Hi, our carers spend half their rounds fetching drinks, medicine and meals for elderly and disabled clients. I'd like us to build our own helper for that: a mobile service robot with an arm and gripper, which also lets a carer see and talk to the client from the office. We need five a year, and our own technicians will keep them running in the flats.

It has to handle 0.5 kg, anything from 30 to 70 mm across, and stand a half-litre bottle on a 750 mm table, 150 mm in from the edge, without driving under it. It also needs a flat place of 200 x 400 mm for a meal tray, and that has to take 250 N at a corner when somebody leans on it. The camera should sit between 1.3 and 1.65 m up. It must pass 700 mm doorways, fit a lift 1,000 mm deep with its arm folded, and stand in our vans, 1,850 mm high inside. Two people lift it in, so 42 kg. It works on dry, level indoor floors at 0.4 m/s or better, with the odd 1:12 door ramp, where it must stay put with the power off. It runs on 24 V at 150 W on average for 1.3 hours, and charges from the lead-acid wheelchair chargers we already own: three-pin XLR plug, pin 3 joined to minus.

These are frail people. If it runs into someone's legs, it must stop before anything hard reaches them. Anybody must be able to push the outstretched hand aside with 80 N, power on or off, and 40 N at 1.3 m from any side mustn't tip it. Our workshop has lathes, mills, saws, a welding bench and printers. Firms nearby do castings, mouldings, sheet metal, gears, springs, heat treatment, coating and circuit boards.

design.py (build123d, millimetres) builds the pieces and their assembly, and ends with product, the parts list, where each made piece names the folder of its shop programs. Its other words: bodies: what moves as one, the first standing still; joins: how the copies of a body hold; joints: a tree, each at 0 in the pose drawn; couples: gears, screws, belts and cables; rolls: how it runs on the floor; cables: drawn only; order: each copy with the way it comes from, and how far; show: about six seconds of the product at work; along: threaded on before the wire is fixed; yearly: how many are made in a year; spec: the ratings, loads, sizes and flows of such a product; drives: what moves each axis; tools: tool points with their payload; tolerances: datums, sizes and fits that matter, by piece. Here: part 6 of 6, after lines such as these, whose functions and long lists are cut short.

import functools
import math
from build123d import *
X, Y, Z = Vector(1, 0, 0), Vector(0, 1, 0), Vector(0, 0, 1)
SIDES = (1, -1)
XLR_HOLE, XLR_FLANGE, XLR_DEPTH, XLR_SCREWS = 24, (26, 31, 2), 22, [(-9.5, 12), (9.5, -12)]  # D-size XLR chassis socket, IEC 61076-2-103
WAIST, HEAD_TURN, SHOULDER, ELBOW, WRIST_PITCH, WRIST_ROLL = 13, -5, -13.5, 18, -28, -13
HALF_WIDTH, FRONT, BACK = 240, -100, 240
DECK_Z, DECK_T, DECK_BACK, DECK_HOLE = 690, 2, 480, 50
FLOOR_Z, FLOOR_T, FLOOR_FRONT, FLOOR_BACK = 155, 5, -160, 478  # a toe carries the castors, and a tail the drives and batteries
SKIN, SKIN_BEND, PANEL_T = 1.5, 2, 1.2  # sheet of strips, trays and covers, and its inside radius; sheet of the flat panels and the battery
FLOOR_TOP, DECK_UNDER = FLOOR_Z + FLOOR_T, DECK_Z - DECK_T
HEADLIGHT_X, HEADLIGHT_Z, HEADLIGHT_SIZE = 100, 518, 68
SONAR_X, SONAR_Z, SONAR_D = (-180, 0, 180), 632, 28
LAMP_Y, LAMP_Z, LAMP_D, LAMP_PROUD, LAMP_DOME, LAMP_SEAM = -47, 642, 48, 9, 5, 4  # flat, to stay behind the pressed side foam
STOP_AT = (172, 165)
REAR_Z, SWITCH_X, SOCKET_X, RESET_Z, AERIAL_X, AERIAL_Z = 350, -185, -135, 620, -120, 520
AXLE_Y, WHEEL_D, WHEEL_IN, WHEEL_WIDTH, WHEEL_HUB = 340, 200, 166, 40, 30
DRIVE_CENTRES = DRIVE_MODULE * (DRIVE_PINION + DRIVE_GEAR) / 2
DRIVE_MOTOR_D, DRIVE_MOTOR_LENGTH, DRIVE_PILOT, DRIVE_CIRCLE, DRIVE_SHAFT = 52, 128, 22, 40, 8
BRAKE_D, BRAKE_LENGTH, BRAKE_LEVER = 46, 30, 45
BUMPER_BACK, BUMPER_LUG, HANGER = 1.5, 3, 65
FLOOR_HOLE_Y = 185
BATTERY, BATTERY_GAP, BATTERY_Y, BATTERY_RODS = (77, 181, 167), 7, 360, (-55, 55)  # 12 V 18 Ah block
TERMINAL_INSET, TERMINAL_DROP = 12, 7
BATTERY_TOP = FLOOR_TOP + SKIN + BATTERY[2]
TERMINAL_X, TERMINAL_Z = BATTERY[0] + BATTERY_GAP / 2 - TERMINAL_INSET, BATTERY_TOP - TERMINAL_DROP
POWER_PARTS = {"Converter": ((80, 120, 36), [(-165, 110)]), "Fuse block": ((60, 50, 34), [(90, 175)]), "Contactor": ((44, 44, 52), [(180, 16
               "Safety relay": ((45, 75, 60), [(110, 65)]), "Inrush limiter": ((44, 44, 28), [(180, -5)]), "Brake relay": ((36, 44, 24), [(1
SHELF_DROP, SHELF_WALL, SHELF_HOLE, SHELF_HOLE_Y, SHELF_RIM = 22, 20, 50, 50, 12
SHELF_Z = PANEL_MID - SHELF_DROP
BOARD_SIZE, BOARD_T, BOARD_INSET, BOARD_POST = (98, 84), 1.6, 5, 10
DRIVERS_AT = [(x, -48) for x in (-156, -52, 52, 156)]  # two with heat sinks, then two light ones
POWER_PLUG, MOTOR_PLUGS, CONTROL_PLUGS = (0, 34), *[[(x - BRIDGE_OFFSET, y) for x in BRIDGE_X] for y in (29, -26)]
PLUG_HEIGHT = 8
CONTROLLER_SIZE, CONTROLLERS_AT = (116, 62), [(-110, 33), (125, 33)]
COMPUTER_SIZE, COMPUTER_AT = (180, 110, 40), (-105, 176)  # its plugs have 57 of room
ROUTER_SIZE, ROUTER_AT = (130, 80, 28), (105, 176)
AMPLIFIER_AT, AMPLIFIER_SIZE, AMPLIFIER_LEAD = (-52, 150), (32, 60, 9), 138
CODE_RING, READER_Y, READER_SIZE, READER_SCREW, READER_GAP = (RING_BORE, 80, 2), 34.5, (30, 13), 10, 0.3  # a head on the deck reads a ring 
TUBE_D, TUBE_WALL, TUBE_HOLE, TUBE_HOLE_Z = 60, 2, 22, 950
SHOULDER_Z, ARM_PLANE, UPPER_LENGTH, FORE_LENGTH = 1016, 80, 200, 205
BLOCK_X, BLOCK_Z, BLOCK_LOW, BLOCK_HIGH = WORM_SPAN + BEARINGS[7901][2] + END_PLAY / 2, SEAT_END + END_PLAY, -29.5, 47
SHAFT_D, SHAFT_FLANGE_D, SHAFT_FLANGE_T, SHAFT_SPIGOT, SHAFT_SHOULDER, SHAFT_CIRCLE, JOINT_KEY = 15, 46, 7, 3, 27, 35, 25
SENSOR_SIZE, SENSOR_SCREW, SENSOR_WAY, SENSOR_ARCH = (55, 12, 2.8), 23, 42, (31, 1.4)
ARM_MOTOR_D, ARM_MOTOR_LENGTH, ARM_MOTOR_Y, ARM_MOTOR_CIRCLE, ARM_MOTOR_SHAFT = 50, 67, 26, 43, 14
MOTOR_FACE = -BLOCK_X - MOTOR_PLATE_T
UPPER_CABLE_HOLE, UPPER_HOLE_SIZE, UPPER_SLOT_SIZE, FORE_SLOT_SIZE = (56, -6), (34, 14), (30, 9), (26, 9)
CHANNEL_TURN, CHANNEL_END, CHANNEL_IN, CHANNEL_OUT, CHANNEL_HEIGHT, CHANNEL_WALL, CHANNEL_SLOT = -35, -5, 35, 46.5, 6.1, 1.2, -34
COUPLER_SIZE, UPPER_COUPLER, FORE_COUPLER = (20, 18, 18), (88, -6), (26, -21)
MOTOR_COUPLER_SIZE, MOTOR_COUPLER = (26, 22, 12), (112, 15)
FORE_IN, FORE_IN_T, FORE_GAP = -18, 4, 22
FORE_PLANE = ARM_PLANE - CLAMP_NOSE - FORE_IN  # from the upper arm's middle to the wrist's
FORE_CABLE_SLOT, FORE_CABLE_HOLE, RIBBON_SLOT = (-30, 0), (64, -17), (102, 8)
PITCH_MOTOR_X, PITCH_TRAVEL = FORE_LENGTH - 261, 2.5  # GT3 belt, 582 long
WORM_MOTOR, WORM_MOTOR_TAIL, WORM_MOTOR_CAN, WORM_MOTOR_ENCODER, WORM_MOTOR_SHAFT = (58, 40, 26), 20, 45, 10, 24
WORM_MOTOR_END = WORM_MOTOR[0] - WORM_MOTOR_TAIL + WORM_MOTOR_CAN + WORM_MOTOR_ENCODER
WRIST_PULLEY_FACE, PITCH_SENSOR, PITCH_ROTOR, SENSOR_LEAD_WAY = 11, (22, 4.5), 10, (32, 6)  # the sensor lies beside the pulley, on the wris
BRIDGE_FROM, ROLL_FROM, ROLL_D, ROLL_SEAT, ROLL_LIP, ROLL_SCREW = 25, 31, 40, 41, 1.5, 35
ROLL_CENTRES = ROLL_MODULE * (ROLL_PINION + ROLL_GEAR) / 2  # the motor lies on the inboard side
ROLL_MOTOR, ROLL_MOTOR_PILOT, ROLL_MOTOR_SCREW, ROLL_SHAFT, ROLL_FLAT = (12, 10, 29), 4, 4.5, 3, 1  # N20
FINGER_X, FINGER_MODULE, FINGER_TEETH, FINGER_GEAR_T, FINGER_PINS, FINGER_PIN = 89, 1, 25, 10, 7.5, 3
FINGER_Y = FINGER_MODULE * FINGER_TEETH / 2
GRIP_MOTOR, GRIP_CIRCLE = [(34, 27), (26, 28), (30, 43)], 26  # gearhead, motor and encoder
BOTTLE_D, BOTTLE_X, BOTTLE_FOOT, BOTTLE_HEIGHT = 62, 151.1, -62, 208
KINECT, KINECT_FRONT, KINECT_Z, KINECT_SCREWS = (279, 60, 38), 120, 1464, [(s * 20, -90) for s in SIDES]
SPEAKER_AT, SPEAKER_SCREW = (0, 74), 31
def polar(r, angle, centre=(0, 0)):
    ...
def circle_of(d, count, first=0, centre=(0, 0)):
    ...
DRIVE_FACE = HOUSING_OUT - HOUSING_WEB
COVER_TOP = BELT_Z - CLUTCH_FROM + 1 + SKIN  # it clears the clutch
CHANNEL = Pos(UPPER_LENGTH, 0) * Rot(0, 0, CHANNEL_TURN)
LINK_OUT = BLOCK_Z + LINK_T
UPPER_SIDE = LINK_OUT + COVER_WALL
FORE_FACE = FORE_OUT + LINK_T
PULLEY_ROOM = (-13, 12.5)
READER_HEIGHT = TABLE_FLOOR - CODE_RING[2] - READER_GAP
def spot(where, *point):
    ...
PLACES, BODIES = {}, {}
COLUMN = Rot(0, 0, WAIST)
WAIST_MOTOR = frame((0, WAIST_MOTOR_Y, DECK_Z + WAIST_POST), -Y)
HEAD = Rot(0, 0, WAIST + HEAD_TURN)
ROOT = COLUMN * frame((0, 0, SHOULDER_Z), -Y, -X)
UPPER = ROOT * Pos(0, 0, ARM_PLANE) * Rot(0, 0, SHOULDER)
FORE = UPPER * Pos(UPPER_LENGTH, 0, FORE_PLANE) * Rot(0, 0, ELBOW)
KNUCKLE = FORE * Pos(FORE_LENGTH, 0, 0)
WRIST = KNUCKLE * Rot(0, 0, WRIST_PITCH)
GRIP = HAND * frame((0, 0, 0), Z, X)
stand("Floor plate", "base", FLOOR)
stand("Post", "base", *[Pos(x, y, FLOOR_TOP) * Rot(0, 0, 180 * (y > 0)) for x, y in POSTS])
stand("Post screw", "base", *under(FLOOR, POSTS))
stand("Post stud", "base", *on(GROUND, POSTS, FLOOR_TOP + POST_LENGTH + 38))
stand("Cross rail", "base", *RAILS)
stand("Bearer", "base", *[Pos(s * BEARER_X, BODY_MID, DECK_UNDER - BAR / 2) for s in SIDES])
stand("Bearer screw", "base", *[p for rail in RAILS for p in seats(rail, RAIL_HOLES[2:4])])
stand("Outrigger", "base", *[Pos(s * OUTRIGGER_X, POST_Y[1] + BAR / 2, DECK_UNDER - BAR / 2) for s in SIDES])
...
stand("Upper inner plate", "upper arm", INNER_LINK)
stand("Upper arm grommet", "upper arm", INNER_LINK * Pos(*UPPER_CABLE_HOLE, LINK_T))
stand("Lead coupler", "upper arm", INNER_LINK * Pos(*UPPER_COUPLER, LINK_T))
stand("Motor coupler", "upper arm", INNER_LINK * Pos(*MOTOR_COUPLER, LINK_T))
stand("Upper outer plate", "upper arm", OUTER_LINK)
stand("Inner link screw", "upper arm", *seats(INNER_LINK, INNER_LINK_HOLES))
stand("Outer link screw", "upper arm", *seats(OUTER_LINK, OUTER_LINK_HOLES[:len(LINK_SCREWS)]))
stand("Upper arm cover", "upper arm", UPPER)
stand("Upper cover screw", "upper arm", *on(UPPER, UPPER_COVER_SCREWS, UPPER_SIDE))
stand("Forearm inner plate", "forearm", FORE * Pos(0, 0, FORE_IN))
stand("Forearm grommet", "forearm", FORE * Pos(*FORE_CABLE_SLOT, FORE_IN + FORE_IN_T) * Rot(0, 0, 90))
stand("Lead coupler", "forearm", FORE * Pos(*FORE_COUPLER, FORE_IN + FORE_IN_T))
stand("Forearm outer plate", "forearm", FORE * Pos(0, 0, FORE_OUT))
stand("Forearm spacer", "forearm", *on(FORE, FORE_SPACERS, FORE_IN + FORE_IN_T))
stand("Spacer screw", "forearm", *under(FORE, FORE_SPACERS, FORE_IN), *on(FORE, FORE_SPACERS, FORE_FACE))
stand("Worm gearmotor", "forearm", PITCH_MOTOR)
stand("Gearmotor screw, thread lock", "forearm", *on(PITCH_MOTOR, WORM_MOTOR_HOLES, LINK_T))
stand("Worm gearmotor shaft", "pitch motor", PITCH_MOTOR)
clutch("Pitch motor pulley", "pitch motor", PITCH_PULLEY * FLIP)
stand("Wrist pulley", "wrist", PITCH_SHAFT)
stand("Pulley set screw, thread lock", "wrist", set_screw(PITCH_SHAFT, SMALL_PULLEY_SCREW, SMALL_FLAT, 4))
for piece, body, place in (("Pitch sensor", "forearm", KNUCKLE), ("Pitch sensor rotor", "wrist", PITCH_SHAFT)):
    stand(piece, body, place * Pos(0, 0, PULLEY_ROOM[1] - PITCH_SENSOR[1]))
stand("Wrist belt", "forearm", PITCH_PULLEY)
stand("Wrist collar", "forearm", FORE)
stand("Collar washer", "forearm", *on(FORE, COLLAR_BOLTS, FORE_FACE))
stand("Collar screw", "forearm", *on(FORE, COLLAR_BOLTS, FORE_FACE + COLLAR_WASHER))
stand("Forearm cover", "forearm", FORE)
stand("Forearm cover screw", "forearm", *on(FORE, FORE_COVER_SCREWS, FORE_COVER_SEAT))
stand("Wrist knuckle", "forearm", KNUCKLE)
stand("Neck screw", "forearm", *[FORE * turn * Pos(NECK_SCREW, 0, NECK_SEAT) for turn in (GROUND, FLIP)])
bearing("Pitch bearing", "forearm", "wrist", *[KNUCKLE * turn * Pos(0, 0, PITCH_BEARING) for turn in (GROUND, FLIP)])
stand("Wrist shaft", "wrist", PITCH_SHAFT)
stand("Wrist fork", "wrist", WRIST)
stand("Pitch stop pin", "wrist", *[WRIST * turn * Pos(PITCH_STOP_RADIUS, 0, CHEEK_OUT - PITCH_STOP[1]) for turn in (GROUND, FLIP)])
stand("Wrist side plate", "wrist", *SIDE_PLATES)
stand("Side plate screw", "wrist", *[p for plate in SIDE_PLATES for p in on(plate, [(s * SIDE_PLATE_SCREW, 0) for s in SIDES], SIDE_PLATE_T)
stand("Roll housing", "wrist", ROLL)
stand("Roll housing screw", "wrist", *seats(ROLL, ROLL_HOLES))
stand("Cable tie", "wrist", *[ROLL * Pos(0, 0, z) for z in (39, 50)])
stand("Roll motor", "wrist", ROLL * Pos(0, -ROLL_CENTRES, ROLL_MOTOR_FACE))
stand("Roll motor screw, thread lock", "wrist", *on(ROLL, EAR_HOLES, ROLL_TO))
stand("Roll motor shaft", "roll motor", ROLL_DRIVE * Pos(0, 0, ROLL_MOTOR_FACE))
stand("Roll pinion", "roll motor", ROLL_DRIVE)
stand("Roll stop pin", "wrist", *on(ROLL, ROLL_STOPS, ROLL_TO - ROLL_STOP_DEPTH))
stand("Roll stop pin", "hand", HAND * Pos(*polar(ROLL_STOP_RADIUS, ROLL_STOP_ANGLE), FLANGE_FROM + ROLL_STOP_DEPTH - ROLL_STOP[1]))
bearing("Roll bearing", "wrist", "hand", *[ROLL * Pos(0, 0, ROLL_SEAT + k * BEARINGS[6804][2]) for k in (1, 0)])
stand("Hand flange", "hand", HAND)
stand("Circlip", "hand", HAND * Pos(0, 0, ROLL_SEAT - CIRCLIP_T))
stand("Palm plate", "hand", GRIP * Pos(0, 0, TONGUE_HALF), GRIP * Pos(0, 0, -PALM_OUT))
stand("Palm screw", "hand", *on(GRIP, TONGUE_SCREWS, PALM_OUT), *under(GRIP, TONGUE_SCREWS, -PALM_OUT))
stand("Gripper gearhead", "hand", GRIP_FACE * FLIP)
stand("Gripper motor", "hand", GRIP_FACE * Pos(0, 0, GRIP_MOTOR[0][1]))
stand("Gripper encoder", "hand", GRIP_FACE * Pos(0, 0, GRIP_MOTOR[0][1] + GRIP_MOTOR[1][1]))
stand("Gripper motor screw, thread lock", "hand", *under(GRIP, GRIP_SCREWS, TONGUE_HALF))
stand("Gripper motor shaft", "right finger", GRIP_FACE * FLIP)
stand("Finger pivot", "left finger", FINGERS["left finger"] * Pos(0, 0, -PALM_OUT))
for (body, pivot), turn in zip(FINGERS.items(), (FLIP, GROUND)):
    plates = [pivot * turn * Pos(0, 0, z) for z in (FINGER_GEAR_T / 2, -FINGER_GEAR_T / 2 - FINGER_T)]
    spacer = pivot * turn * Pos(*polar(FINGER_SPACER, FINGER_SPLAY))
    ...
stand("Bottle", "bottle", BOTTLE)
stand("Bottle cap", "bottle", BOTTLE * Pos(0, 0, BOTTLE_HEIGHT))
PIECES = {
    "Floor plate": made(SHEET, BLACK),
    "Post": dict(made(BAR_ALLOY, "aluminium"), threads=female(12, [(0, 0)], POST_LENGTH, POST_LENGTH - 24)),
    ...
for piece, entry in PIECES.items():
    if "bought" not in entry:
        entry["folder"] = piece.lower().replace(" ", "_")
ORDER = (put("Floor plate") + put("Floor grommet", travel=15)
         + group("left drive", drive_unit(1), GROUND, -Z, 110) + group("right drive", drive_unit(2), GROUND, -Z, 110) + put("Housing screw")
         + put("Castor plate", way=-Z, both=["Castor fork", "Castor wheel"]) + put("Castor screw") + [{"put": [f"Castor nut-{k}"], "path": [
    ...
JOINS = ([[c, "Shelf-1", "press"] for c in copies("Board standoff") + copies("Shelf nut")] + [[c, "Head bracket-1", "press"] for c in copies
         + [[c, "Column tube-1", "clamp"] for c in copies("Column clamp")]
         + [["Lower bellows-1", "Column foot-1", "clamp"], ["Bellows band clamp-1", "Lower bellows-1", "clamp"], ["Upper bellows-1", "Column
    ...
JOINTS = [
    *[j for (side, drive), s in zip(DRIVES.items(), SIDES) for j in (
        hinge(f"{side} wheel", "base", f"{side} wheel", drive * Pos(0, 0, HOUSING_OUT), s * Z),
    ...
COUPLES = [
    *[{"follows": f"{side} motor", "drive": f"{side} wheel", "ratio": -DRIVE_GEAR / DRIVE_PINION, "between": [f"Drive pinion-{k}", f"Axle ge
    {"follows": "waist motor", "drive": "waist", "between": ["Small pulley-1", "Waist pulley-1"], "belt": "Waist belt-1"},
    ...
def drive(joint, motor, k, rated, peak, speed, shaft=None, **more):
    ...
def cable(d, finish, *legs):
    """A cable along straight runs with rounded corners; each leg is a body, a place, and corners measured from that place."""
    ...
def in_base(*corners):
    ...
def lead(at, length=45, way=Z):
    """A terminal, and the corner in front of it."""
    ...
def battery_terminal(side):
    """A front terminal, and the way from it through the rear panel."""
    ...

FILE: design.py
def power_terminal(name, dx, dy, length=60, k=0):
    (_, _, height), places = POWER_PARTS[name]
    return lead((places[k][0] + dx, places[k][1] + dy, FLOOR_TOP + height), length)


def driver_plug(k, plug, length=60):
    return lead((DRIVERS_AT[k][0] + plug[0], DRIVERS_AT[k][1] + plug[1], SHELF_Z + BOARD_POST + BOARD_T + PLUG_HEIGHT), length)


def header(k, dx, side=-1, length=45):
    return lead((CONTROLLERS_AT[k][0] + dx, CONTROLLERS_AT[k][1] + side * 25, SHELF_Z + BOARD_POST + BOARD_T + 9), length)


def socket(at, size, k):
    start = Vector(at[0] + 20 * k, at[1] - size[1] / 2 + 8, SHELF_Z + SKIN + 14)
    return [*lead(start, 58, -Y), start + Vector(0, -58, 60 + 6 * k)]


def network_socket(k):
    start = Vector(CONTROLLERS_AT[k][0] - CONTROLLER_SIZE[0] / 2, CONTROLLERS_AT[k][1], SHELF_Z + BOARD_POST + 8)
    return [*lead(start, 24, -X), start + Vector(-24, 0, 70)]


def through_shelf(k):
    """Up through the shelf's grommet, each cable in a place of its own."""
    x, y = (circle_of(37, 12) + circle_of(18, 5))[k]
    return [(x, SHELF_HOLE_Y + y, SHELF_Z - 40), (x, SHELF_HOLE_Y + y, SHELF_Z + 60 + 4 * k)]


def from_converter(k):
    return [*power_terminal("Converter", -33, 40 - 20 * k), (-150 + 8 * k, 40, SHELF_Z - 40), *through_shelf(3 + k)]


def up_column(x, y, top):
    """From the base to the column; the waist twists the straight run between the two."""
    at = spot(COLUMN, x, y, 0)
    return [in_base((*at[:2], DECK_Z - 90), (*at[:2], DECK_Z - 10)), ("column", COLUMN, (x, y, top))]


def to_arm(y, dz):
    """Up the column and out through its grommet."""
    return [*up_column(-8 + dz, y, TUBE_HOLE_Z + dz), ("column", COLUMN, (-TUBE_D / 2 - 16, y, TUBE_HOLE_Z + dz))]

def coupler_plug(at, floor, end, k, length=12):
    length_of, _, height = COUPLER_SIZE
    return lead((at[0] + end * length_of / 2, at[1] + 5 * (k % 3 - 1), floor + height / 4 * (1 + k // 3)), length, end * X)


def into_upper_arm(shift, lane=0):
    """A slack loop from the column to the upper arm's grommet."""
    x, y = UPPER_CABLE_HOLE
    return [("column", ROOT, (32, -96 + shift, 47 + lane)), ("upper arm", UPPER, (x + 22 + shift, y - 44, -34 + lane), (x + shift, y + lane, -38))]


def to_upper_coupler(k):
    (x, y), shift = UPPER_CABLE_HOLE, 3 * k - 6
    plug = coupler_plug(UPPER_COUPLER, 4 - BLOCK_Z, -1, k)[0]
    return [*to_arm(-4, shift * 0.8), *into_upper_arm(shift), ("upper arm", UPPER, (x + shift, y, plug.Z), plug)]


def motor_plug(end, side):
    length, width, height = MOTOR_COUPLER_SIZE
    return lead((MOTOR_COUPLER[0] + end * length / 2, MOTOR_COUPLER[1] + side * width / 4, height / 2 - BLOCK_Z), 24, end * X)


def to_motor_coupler(side):
    (x, y), shift, lane = UPPER_CABLE_HOLE, -9.2, 1.8 * side
    return [*to_arm(4, 3 * side), *into_upper_arm(shift, lane), ("upper arm", UPPER, (x + shift, y + lane, 2), *motor_plug(-1, side)[::-1])]


def arm_motor_lead(side):
    """From between the two motors, clipped along the inner plate under the shaft's flange, in through the grommet and round to the coupler."""
    x, y, lane, z = UPPER_CABLE_HOLE[0] - 12.8, UPPER_CABLE_HOLE[1], 1.8 * side, -LINK_OUT - 2.2
    across, inboard = polar(ARM_MOTOR_D / 2, 50)
    plug, turn = motor_plug(1, side)
    return ("upper arm", UPPER, (MOTOR_END, side * (ARM_MOTOR_Y - across), -inboard), (MOTOR_END + 20, lane, z), (MOTOR_FACE - 10, lane, z), (-28, lane - 36, z), (16, lane - 36, z),
            (x, y + lane - 26, -36), (x, y + lane, -42), (x, y + lane, 13), (turn.X, turn.Y, 13), turn, plug)


def across_elbow(k):
    """Two by two along the channel's wall, back in a loop that rolls as the elbow turns, round the flange and into the forearm, under the belt."""
    lane, z, turn, (x, y) = 2.6 * (k % 2), UPPER_SIDE + 1.6 + 2.8 * (k // 2), -50, FORE_CABLE_SLOT
    outer, inner = CHANNEL_OUT - 1.9 - lane, SHAFT_FLANGE_D / 2 + 1.4 + lane
    loop = [Vector(polar(r, turn)) + Vector(polar((outer - inner) / 2, turn + 90)) + Z * z for r in (outer, inner)]
    back = [(*polar(inner / math.cos(math.radians(15)), a), z - FORE_PLANE) for a in (turn + CHANNEL_TURN - ELBOW - 15, turn + CHANNEL_TURN - ELBOW - 45)]
    return [("upper arm", UPPER, *coupler_plug(UPPER_COUPLER, 4 - BLOCK_Z, 1, k)),
            ("upper arm", UPPER * CHANNEL, (CHANNEL_SLOT - 22, -outer, z - 19), (CHANNEL_SLOT + 6, -outer, z), (*polar(outer / math.cos(math.radians(20)), turn - 20), z), *loop),
            ("forearm", FORE, *back, (x + 1.3 - lane, y - 7, z - FORE_PLANE + 2), (x + 1.3 - lane, y + 8, -9.5), (-8, 6, -9), *coupler_plug(FORE_COUPLER, FORE_IN + FORE_IN_T, -1, k)[::-1])]


def from_forearm_coupler(plug, k):
    (x, y), shift = FORE_CABLE_HOLE, 3 * k - 4.5
    return ("forearm", FORE, *coupler_plug(FORE_COUPLER, FORE_IN + FORE_IN_T, 1, plug, 20), (x + shift, y, 17))


def ribbon(k):
    """Out of the forearm's cover, and in an arch over the wrist; the gripper's two share a plug."""
    (x, y), shift = RIBBON_SLOT, 2.5 * k - 5
    return [from_forearm_coupler(min(k, 2), k), ("forearm", FORE, (x - 16, -12 - shift, 17), (x - 6, y + shift, 15), (x + 4, y + shift, 30), (x + 28, 44 + shift / 2, 26 + shift), (FORE_LENGTH - 20, 52, shift))]


def through_floor(k, low):
    x, y = circle_of(26, 6)[k]
    return [(x, FLOOR_HOLE_Y + y, FLOOR_TOP + 70 + 6 * k), (x, FLOOR_HOLE_Y + y, low)]


def to_drive(k, slot, along, d):
    """Down through the floor plate to the front of a drive, so far along it from the motor's tail; the left one's leads pass the right one's end."""
    s, axle = SIDES[k], WHEEL_D / 2
    end = (s * (DRIVE_FACE - DRIVE_MOTOR_LENGTH + along), AXLE_Y + s * DRIVE_CENTRES - d / 2, axle)
    round_about = [(55 - along / 2, AXLE_Y - 105, axle), (55 - along / 2, AXLE_Y - 20, axle)] * (s > 0)
    return [*through_floor(slot, axle), *round_about, *lead(end, 28, -Y)[::-1]]


UNDER_FLOOR = FLOOR_Z - 9


def to_bumper(k, *run):
    return [*power_terminal("Safety relay", -4, 15 * k, 50), *through_floor(4 - 2 * k, UNDER_FLOOR - 6), *run]


def bumper_link(side):
    """Round a front corner: the two side bumpers and the front one are one chain."""
    x, y = side * HALF_WIDTH, FLOOR_FRONT
    return [(x, y + 20, UNDER_FLOOR), (x - side * 20, y + 20, UNDER_FLOOR), (x - side * 20, y, UNDER_FLOOR)]


def rear_terminal(x, z, depth):
    return lead((-x, BACK - SKIN - depth, z), 40, -Y)


def front_terminal(x, z, depth):
    return lead((x, FRONT + SKIN + depth, z), 30, Y)


RED, PLAIN, GREY, BLUE = "red plastic", "black plastic", "#c9c6bb plastic", "blue plastic"
MOTOR_END = MOTOR_FACE - ARM_MOTOR_LENGTH + 12
WRIST_PLUGS = [(2, MOTOR_PLUGS[1]), (3, MOTOR_PLUGS[0]), (3, MOTOR_PLUGS[1])]
PITCH_SENSOR_Z = PULLEY_ROOM[1] - PITCH_SENSOR[1] / 2
# Rails
#   24 V, 15 A  two 12 V 18 Ah batteries in series > main fuse > key switch > two contactors in series (2.5 mm2); the charge socket joins at a 5 A fuse
#   24 V, 11 A  drives, behind the contactors and the inrush limiter, which charges the boards' 3760 uF at 5.5 A at most; 6 A at most to a driver board,
#               fused at its inlet and for each motor (the feeds of boards, converter and control fuse are 1.25 mm2, which the main fuse protects)
#   24 V, 1 A   control: key switch > 2 A fuse in the fuse block > safety relay, and through its contacts the contactors' coils and the brakes
#   24 V, 0.5 A brakes, ahead of the contactors, so that neither the boards' charge nor a rolling motor holds them open:
#               control fuse > the safety relay's third contact > brake relay > both coils (0.25 A each)
#   12 V, 8 A   converter, ahead of the contactors: computer, router, headlights and side lamps; the Kinect's lead takes 12 V from the computer's inlet
#   5 V, 3 A    converter: both controllers, and through them the encoders, the four angle sensors and the ultrasonic sensors;
#               the loudspeaker hangs on the computer's USB
# Stop: both contacts of the stop button, the bumpers (front and sides as one chain, and the rear) and the charge socket's pin 3, which a charger's plug
#   joins to minus, go to the safety relay. It drops the contactors, cuts the brake coils and tells both controllers, which clear their commands.
#   It pulls in again only when the reset button is let go and both contactors' mirror contacts show them open; a robot that stands against
#   something is pushed clear with its brake levers. From 0.52 m/s it stops within the bumpers' give, 112 mm in front and 75 behind:
#   the front one is the deeper, as a forward stop takes weight off the braked tyres. It turns at 25 degrees a second at most,
#   and its sides then stop in 22 mm of their bumpers' 25.
# Brakes: the base controller holds the brake relay in by a train of pulses while it drives; parked, on a wheel's fault or with the controller hung, they close.
# Drivers: each motor's cable holds its two leads and the four cores of its encoder, and ends in a keyed plug; plugs are left undrawn
#   board 1  left and right wheel, 3 A peak each (4 A fuses, 0.5 mm2), from the base controller; a bridge loses 3 W at 1.5 A and 11 W at 3 A, into 9 K/W
#   board 2  shoulder and elbow, limited to 1.1 A or 18 N m (4 A fuses, 0.35 mm2), from the arm controller; their leads part at the motor coupler,
#            whose plugs, 15 across corners, are drawn through the column's grommet first
#   board 3  light: waist and wrist pitch, 0.7 A each (1 A fuses, which protect cores of 0.08 mm2), from the arm controller
#   board 4  light: wrist roll limited to 0.14 A or 0.8 N m, and gripper to 0.28 A or 3.5 N m (1 A fuses), from the arm controller;
#            the current limit sets the grip, which is held with 0.2 A
# Zeros: waist, shoulder, elbow and wrist pitch are read absolutely, behind their slip clutches, by the arm controller;
#   wrist roll runs onto a stop pin at low current, and the gripper closes on itself
CABLES = [
    cable(5, PLAIN, in_base(*[p for s in SIDES for p in lead((s * TERMINAL_X, BATTERY_Y + BATTERY[1] / 2 - TERMINAL_INSET, BATTERY_TOP - 1), 22)[::s]])),
    cable(5, RED, in_base(*battery_terminal(1), *power_terminal("Fuse block", -22, 15)[::-1])),
    cable(5, PLAIN, in_base(*battery_terminal(-1), *power_terminal("Fuse block", -15, -15, 90)[::-1])),
    cable(5, RED, in_base(*power_terminal("Fuse block", 15, 15), *rear_terminal(SWITCH_X - 4, REAR_Z, 40)[::-1])),
    cable(5, RED, in_base(*rear_terminal(SWITCH_X + 4, REAR_Z, 40), *power_terminal("Contactor", 11, 14, 90)[::-1])),
    cable(5, PLAIN, in_base(*rear_terminal(SOCKET_X, REAR_Z + 4, XLR_DEPTH), *power_terminal("Fuse block", -5, 15, 90)[::-1])),
    cable(3, GREY, in_base(*rear_terminal(SOCKET_X, REAR_Z - 4, XLR_DEPTH), *power_terminal("Safety relay", 4, 33, 100)[::-1])),
    cable(5, PLAIN, in_base(*power_terminal("Fuse block", 25, -15), *power_terminal("Contactor", 19, 14)[::-1])),
    cable(5, PLAIN, in_base(*power_terminal("Contactor", -11, 14, 50), (60, 125, FLOOR_TOP + 100), *power_terminal("Converter", 33, -45, 50)[::-1])),
    cable(5, RED, in_base(*power_terminal("Contactor", 11, -14, 40), *power_terminal("Contactor", 11, 14, 40, 1)[::-1])),
    cable(4, RED, in_base(*power_terminal("Contactor", -19, 14, 34), *power_terminal("Fuse block", 25, 15, 52)[::-1])),
    cable(4, RED, in_base(*power_terminal("Fuse block", 5, -15, 88), *power_terminal("Safety relay", -11, 33, 62)[::-1])),
    *[cable(3.5, GREY, in_base(*power_terminal("Safety relay", 19, 25 - 30 * k, 40), *power_terminal("Contactor", -19, -5, 48, k)[::-1])) for k in (0, 1)],
    cable(4, PLAIN, in_base(*power_terminal("Safety relay", -19, -30, 150), *through_shelf(10), (*STOP_AT, DECK_Z - 150), (*STOP_AT, DECK_Z - 40))),
    cable(3, PLAIN, in_base(*power_terminal("Safety relay", -19, -15, 140), *through_shelf(2), *rear_terminal(SWITCH_X, RESET_Z, 40)[::-1])),
    *[cable(3, GREY, in_base(*power_terminal("Safety relay", -19, 15 * k, 130), *through_shelf((16, 11)[k]), *header(k, 20 - 40 * k, 1, 80)[::-1])) for k in (0, 1)],
    cable(5, RED, in_base(*power_terminal("Contactor", 11, -14, 40, 1), *power_terminal("Inrush limiter", 11, 14, 64)[::-1])),
    *[cable(4, RED, in_base(*power_terminal("Inrush limiter", x, -14, 170), *through_shelf(slot), *driver_plug(k, POWER_PLUG, 80)[::-1]))
      for k, (x, slot) in enumerate(((-19, 8), (-11, 9), (-4, 0), (4, 1)))],
    cable(4, RED, in_base(*power_terminal("Safety relay", 11, -33, 30), *power_terminal("Brake relay", 9, 14, 66)[::-1])),
    cable(3, GREY, in_base(*header(0, -32, 1, 70), *through_shelf(14)[::-1], *power_terminal("Brake relay", 9, -14, 130)[::-1])),
    *[cable(4, RED, in_base(*power_terminal("Brake relay", -15, -14 + 20 * k, 80), *to_drive(k, 5 * k, -BRAKE_LENGTH * 0.7, BRAKE_D))) for k in (0, 1)],
    cable(3, GREY, in_base(*to_bumper(0, *lead((-HALF_WIDTH, FLOOR_HOLE_Y, UNDER_FLOOR), 40, X)[::-1]))),
    *[cable(3, GREY, in_base(*bumper_link(s))) for s in SIDES],
    cable(3, GREY, in_base(*to_bumper(1, (-20, FLOOR_BACK - 40, UNDER_FLOOR - 6), *lead((-20, FLOOR_BACK, FLOOR_Z - HANGER - 20), 40, -Y)[::-1]))),
    cable(3.5, PLAIN, in_base(*from_converter(0), *socket(COMPUTER_AT, COMPUTER_SIZE, 2)[::-1])),
    cable(3.5, PLAIN, in_base(*from_converter(1), *socket(ROUTER_AT, ROUTER_SIZE, -2)[::-1])),
    cable(3.5, PLAIN, in_base(*from_converter(2), *header(0, 32, 1)[::-1])),
    cable(3.5, PLAIN, in_base(*from_converter(3), *header(1, -32, 1)[::-1])),
    cable(3.5, PLAIN, in_base(*from_converter(4), *front_terminal(-HEADLIGHT_X + 4, HEADLIGHT_Z, 30)[::-1])),
    cable(3, PLAIN, in_base(*front_terminal(-HEADLIGHT_X, HEADLIGHT_Z + 4, 30), *front_terminal(HEADLIGHT_X, HEADLIGHT_Z + 4, 30)[::-1])),
    *[cable(3, PLAIN, in_base(*front_terminal(s * (HEADLIGHT_X + 4), HEADLIGHT_Z, 30), *lead((s * (HALF_WIDTH - SKIN - 22), LAMP_Y, LAMP_Z), 60, -s * X)[::-1])) for s in SIDES],
    *[cable(3, GREY, in_base(*header(0, -34 + 7 * k, -1, 150), *front_terminal(x, SONAR_Z, 28)[::-1])) for k, x in enumerate(SONAR_X)],
    *[cable(4, GREY, in_base(*header(min(k, 1), dx + plug[0] / 5, -1, 85), *driver_plug(k, plug, 85)[::-1])) for k, dx in enumerate((10, -28, -8, 20)) for plug in CONTROL_PLUGS],
    *[cable(4, BLUE, in_base(*network_socket(k), *socket(ROUTER_AT, ROUTER_SIZE, k - 1)[::-1])) for k in (0, 1)],
    cable(4, BLUE, in_base(*socket(COMPUTER_AT, COMPUTER_SIZE, 1), *socket(ROUTER_AT, ROUTER_SIZE, 1)[::-1])),
    cable(3, PLAIN, in_base(*socket(ROUTER_AT, ROUTER_SIZE, 2), *rear_terminal(AERIAL_X, AERIAL_Z, 14)[::-1])),
    *[cable(5, PLAIN, in_base(*driver_plug(0, MOTOR_PLUGS[k], 100), *through_shelf(12 + k)[::-1], *to_drive(k, 1 + 2 * k, 9, DRIVE_MOTOR_D))) for k in (0, 1)],
    cable(3.5, PLAIN, in_base(*driver_plug(2, MOTOR_PLUGS[0], 130), *lead(spot(WAIST_MOTOR, WORM_MOTOR_END - 5, 0, 2 - WORM_MOTOR[2]), 70, -Z)[::-1])),
    *[cable(2.5, GREY, in_base(*start, (-18, 108 + 4 * s, DECK_Z - 60), (-18, 108 + 4 * s, DECK_Z + 9), (AMPLIFIER_AT[0], AMPLIFIER_LEAD - 6 + 2 * s, DECK_Z + 9),
                               (AMPLIFIER_AT[0], AMPLIFIER_LEAD + 1.7 * s, COVER_TOP)))
      for s, start in zip(SIDES, (header(1, 0, 1, 130), [*lead((0, READER_Y - READER_SIZE[1] / 2, DECK_Z + READER_HEIGHT / 2), 16, -Y), (0, 12, DECK_Z - 60)]))],
    *[cable(3.5, PLAIN, in_base(*driver_plug(1, plug, 130)), *to_motor_coupler(s)) for plug, s in zip(MOTOR_PLUGS, SIDES)],
    *[cable(3.5, PLAIN, arm_motor_lead(s)) for s in SIDES],
    cable(2.5, GREY, in_base(*header(1, 20, 1, 130)), *to_upper_coupler(3)),
    cable(2.5, GREY, in_base(*header(1, 12, 1, 130)), *to_upper_coupler(4)),
    *[cable(2, GREY, ("upper arm", block, (s * SENSOR_SIZE[0] / 2, 0, BLOCK_Z + 1.4), (s * (SENSOR_WAY - 3), 0, BLOCK_Z + 1.4), (s * (SENSOR_WAY - 3), 0, BLOCK_Z - 14)),
            ("upper arm", UPPER, *over, *coupler_plug(UPPER_COUPLER, 4 - BLOCK_Z, 1, 4 + k, 16)[::-1]))
      for k, (block, s, over) in enumerate(zip(BLOCKS, SIDES, ([(120, 6, 7)], [])))],
    *[cable(2.5, PLAIN, in_base(*driver_plug(*plug, 130)), *to_upper_coupler(k)) for k, plug in enumerate(WRIST_PLUGS)],
    *[cable(2.5, finish, *across_elbow(k)) for k, finish in enumerate((PLAIN, PLAIN, PLAIN, GREY))],
    cable(2.5, GREY, ("forearm", FORE, *coupler_plug(FORE_COUPLER, FORE_IN + FORE_IN_T, 1, 3, 34), (78, -4, -9), (96, 0, 0)),
          ("forearm", KNUCKLE, (-SENSOR_LEAD_WAY[0] - 3, 0, 0), *lead((-PITCH_SENSOR[0] / 2, 0, PITCH_SENSOR_Z), 10, -X)[::-1])),
    cable(2.5, PLAIN, from_forearm_coupler(0, 0), ("forearm", FORE, *lead((PITCH_MOTOR_X + WORM_MOTOR_END, 0, FORE_FACE + WORM_MOTOR[2] / 2), 22, X)[::-1])),
    cable(2.5, GREY, *ribbon(1), ("wrist", WRIST, *lead((ROLL_FROM - 1, ROLL_MOTOR[0] / 2, -ROLL_CENTRES - 2.5), 42, Y)[::-1])),
    *[cable(2.5, GREY, *ribbon(k), ("wrist", WRIST, (24, 52, 2.5 * k - 5), (42, 30, 2.5 * k - 5)),
            ("hand", GRIP, (50, -FINGER_Y, z + 7), (FINGER_X - GRIP_MOTOR[k - 1][0] / 2, -FINGER_Y, z))) for k, z in ((2, 58), (3, 70))],
    cable(4.5, PLAIN, in_base(*socket(COMPUTER_AT, COMPUTER_SIZE, 0)), *up_column(8, -4, KINECT_Z + 22), ("column", HEAD, (4, KINECT[1] - KINECT_FRONT, KINECT_Z + 22))),
    cable(3, PLAIN, in_base(*socket(COMPUTER_AT, COMPUTER_SIZE, -1)), *up_column(8, 4, KINECT_Z + 50), ("column", HEAD, *lead((*SPEAKER_AT, KINECT_Z + 24), 26)[::-1])),
]

product = {
    "name": "Mobile assistive service robot with arm and gripper",
    "yearly": 5,
    "pieces": PIECES,
    "bodies": BODIES,
    "joins": JOINS,
    "joints": JOINTS,
    "couples": COUPLES,
    # The worms lock; their clutches slip at 25 N m (shoulder, elbow), 13 N m (waist) and 2 N m (wrist pitch), so that a hand can push the arm aside, with or without power.
    "drives": [drive("left wheel", "Drive motor", 1, 4, 8, 300, brake=True), drive("right wheel", "Drive motor", 2, 4, 8, 300, brake=True),
               drive("waist", "Worm gearmotor", 1, 8, 12, 14), drive("shoulder", "Arm motor", 1, 12, 18, 14), drive("elbow", "Arm motor", 2, 12, 18, 14),
               drive("wrist pitch", "Worm gearmotor", 2, 1.5, 1.8, 30), drive("wrist roll", "Roll motor", 1, 0.3, 0.8, 78),
               drive("gripper", "Gripper gearhead", 1, 2.4, 3.5, 40, "Gripper motor")],
    "tools": [{"on": "Palm plate-1", "at": spot(GRIP, BOTTLE_X, 0, 0), "payload_kg": 0.5}],
    "rolls": {"along": [0, -1, 0], "wheels": [["left wheel", "Tyre-1"], ["right wheel", "Tyre-2"], ["left castor", "Castor wheel-1"], ["right castor", "Castor wheel-2"]]},
    "tolerances": {"together": [["Finger gear", "Finger plate"]]},
    "cables": CABLES,
    "order": ORDER,
    "show": [{"move": {"roll": 400, "shoulder": 25, "elbow": 25, "wrist pitch": -26}, "seconds": 1.6},
             {"move": {"waist": 75, "shoulder": 0, "elbow": 0, "wrist pitch": 20, "wrist roll": 13}, "seconds": 1.4},
             {"move": {"wrist roll": -77}, "seconds": 0.8}, {"move": {"wrist roll": 13}, "seconds": 0.7},
             {"move": {"waist": 0, "shoulder": 12, "elbow": -10, "wrist pitch": 18}, "seconds": 1.2}, {"move": {"gripper": 32, "bottle": 60}, "seconds": 0.7}],
    "spec": {"grams": 42000, "volts": 24, "watts": 150, "run_hours": 1.3, "size": [None, None, 1643]},
}
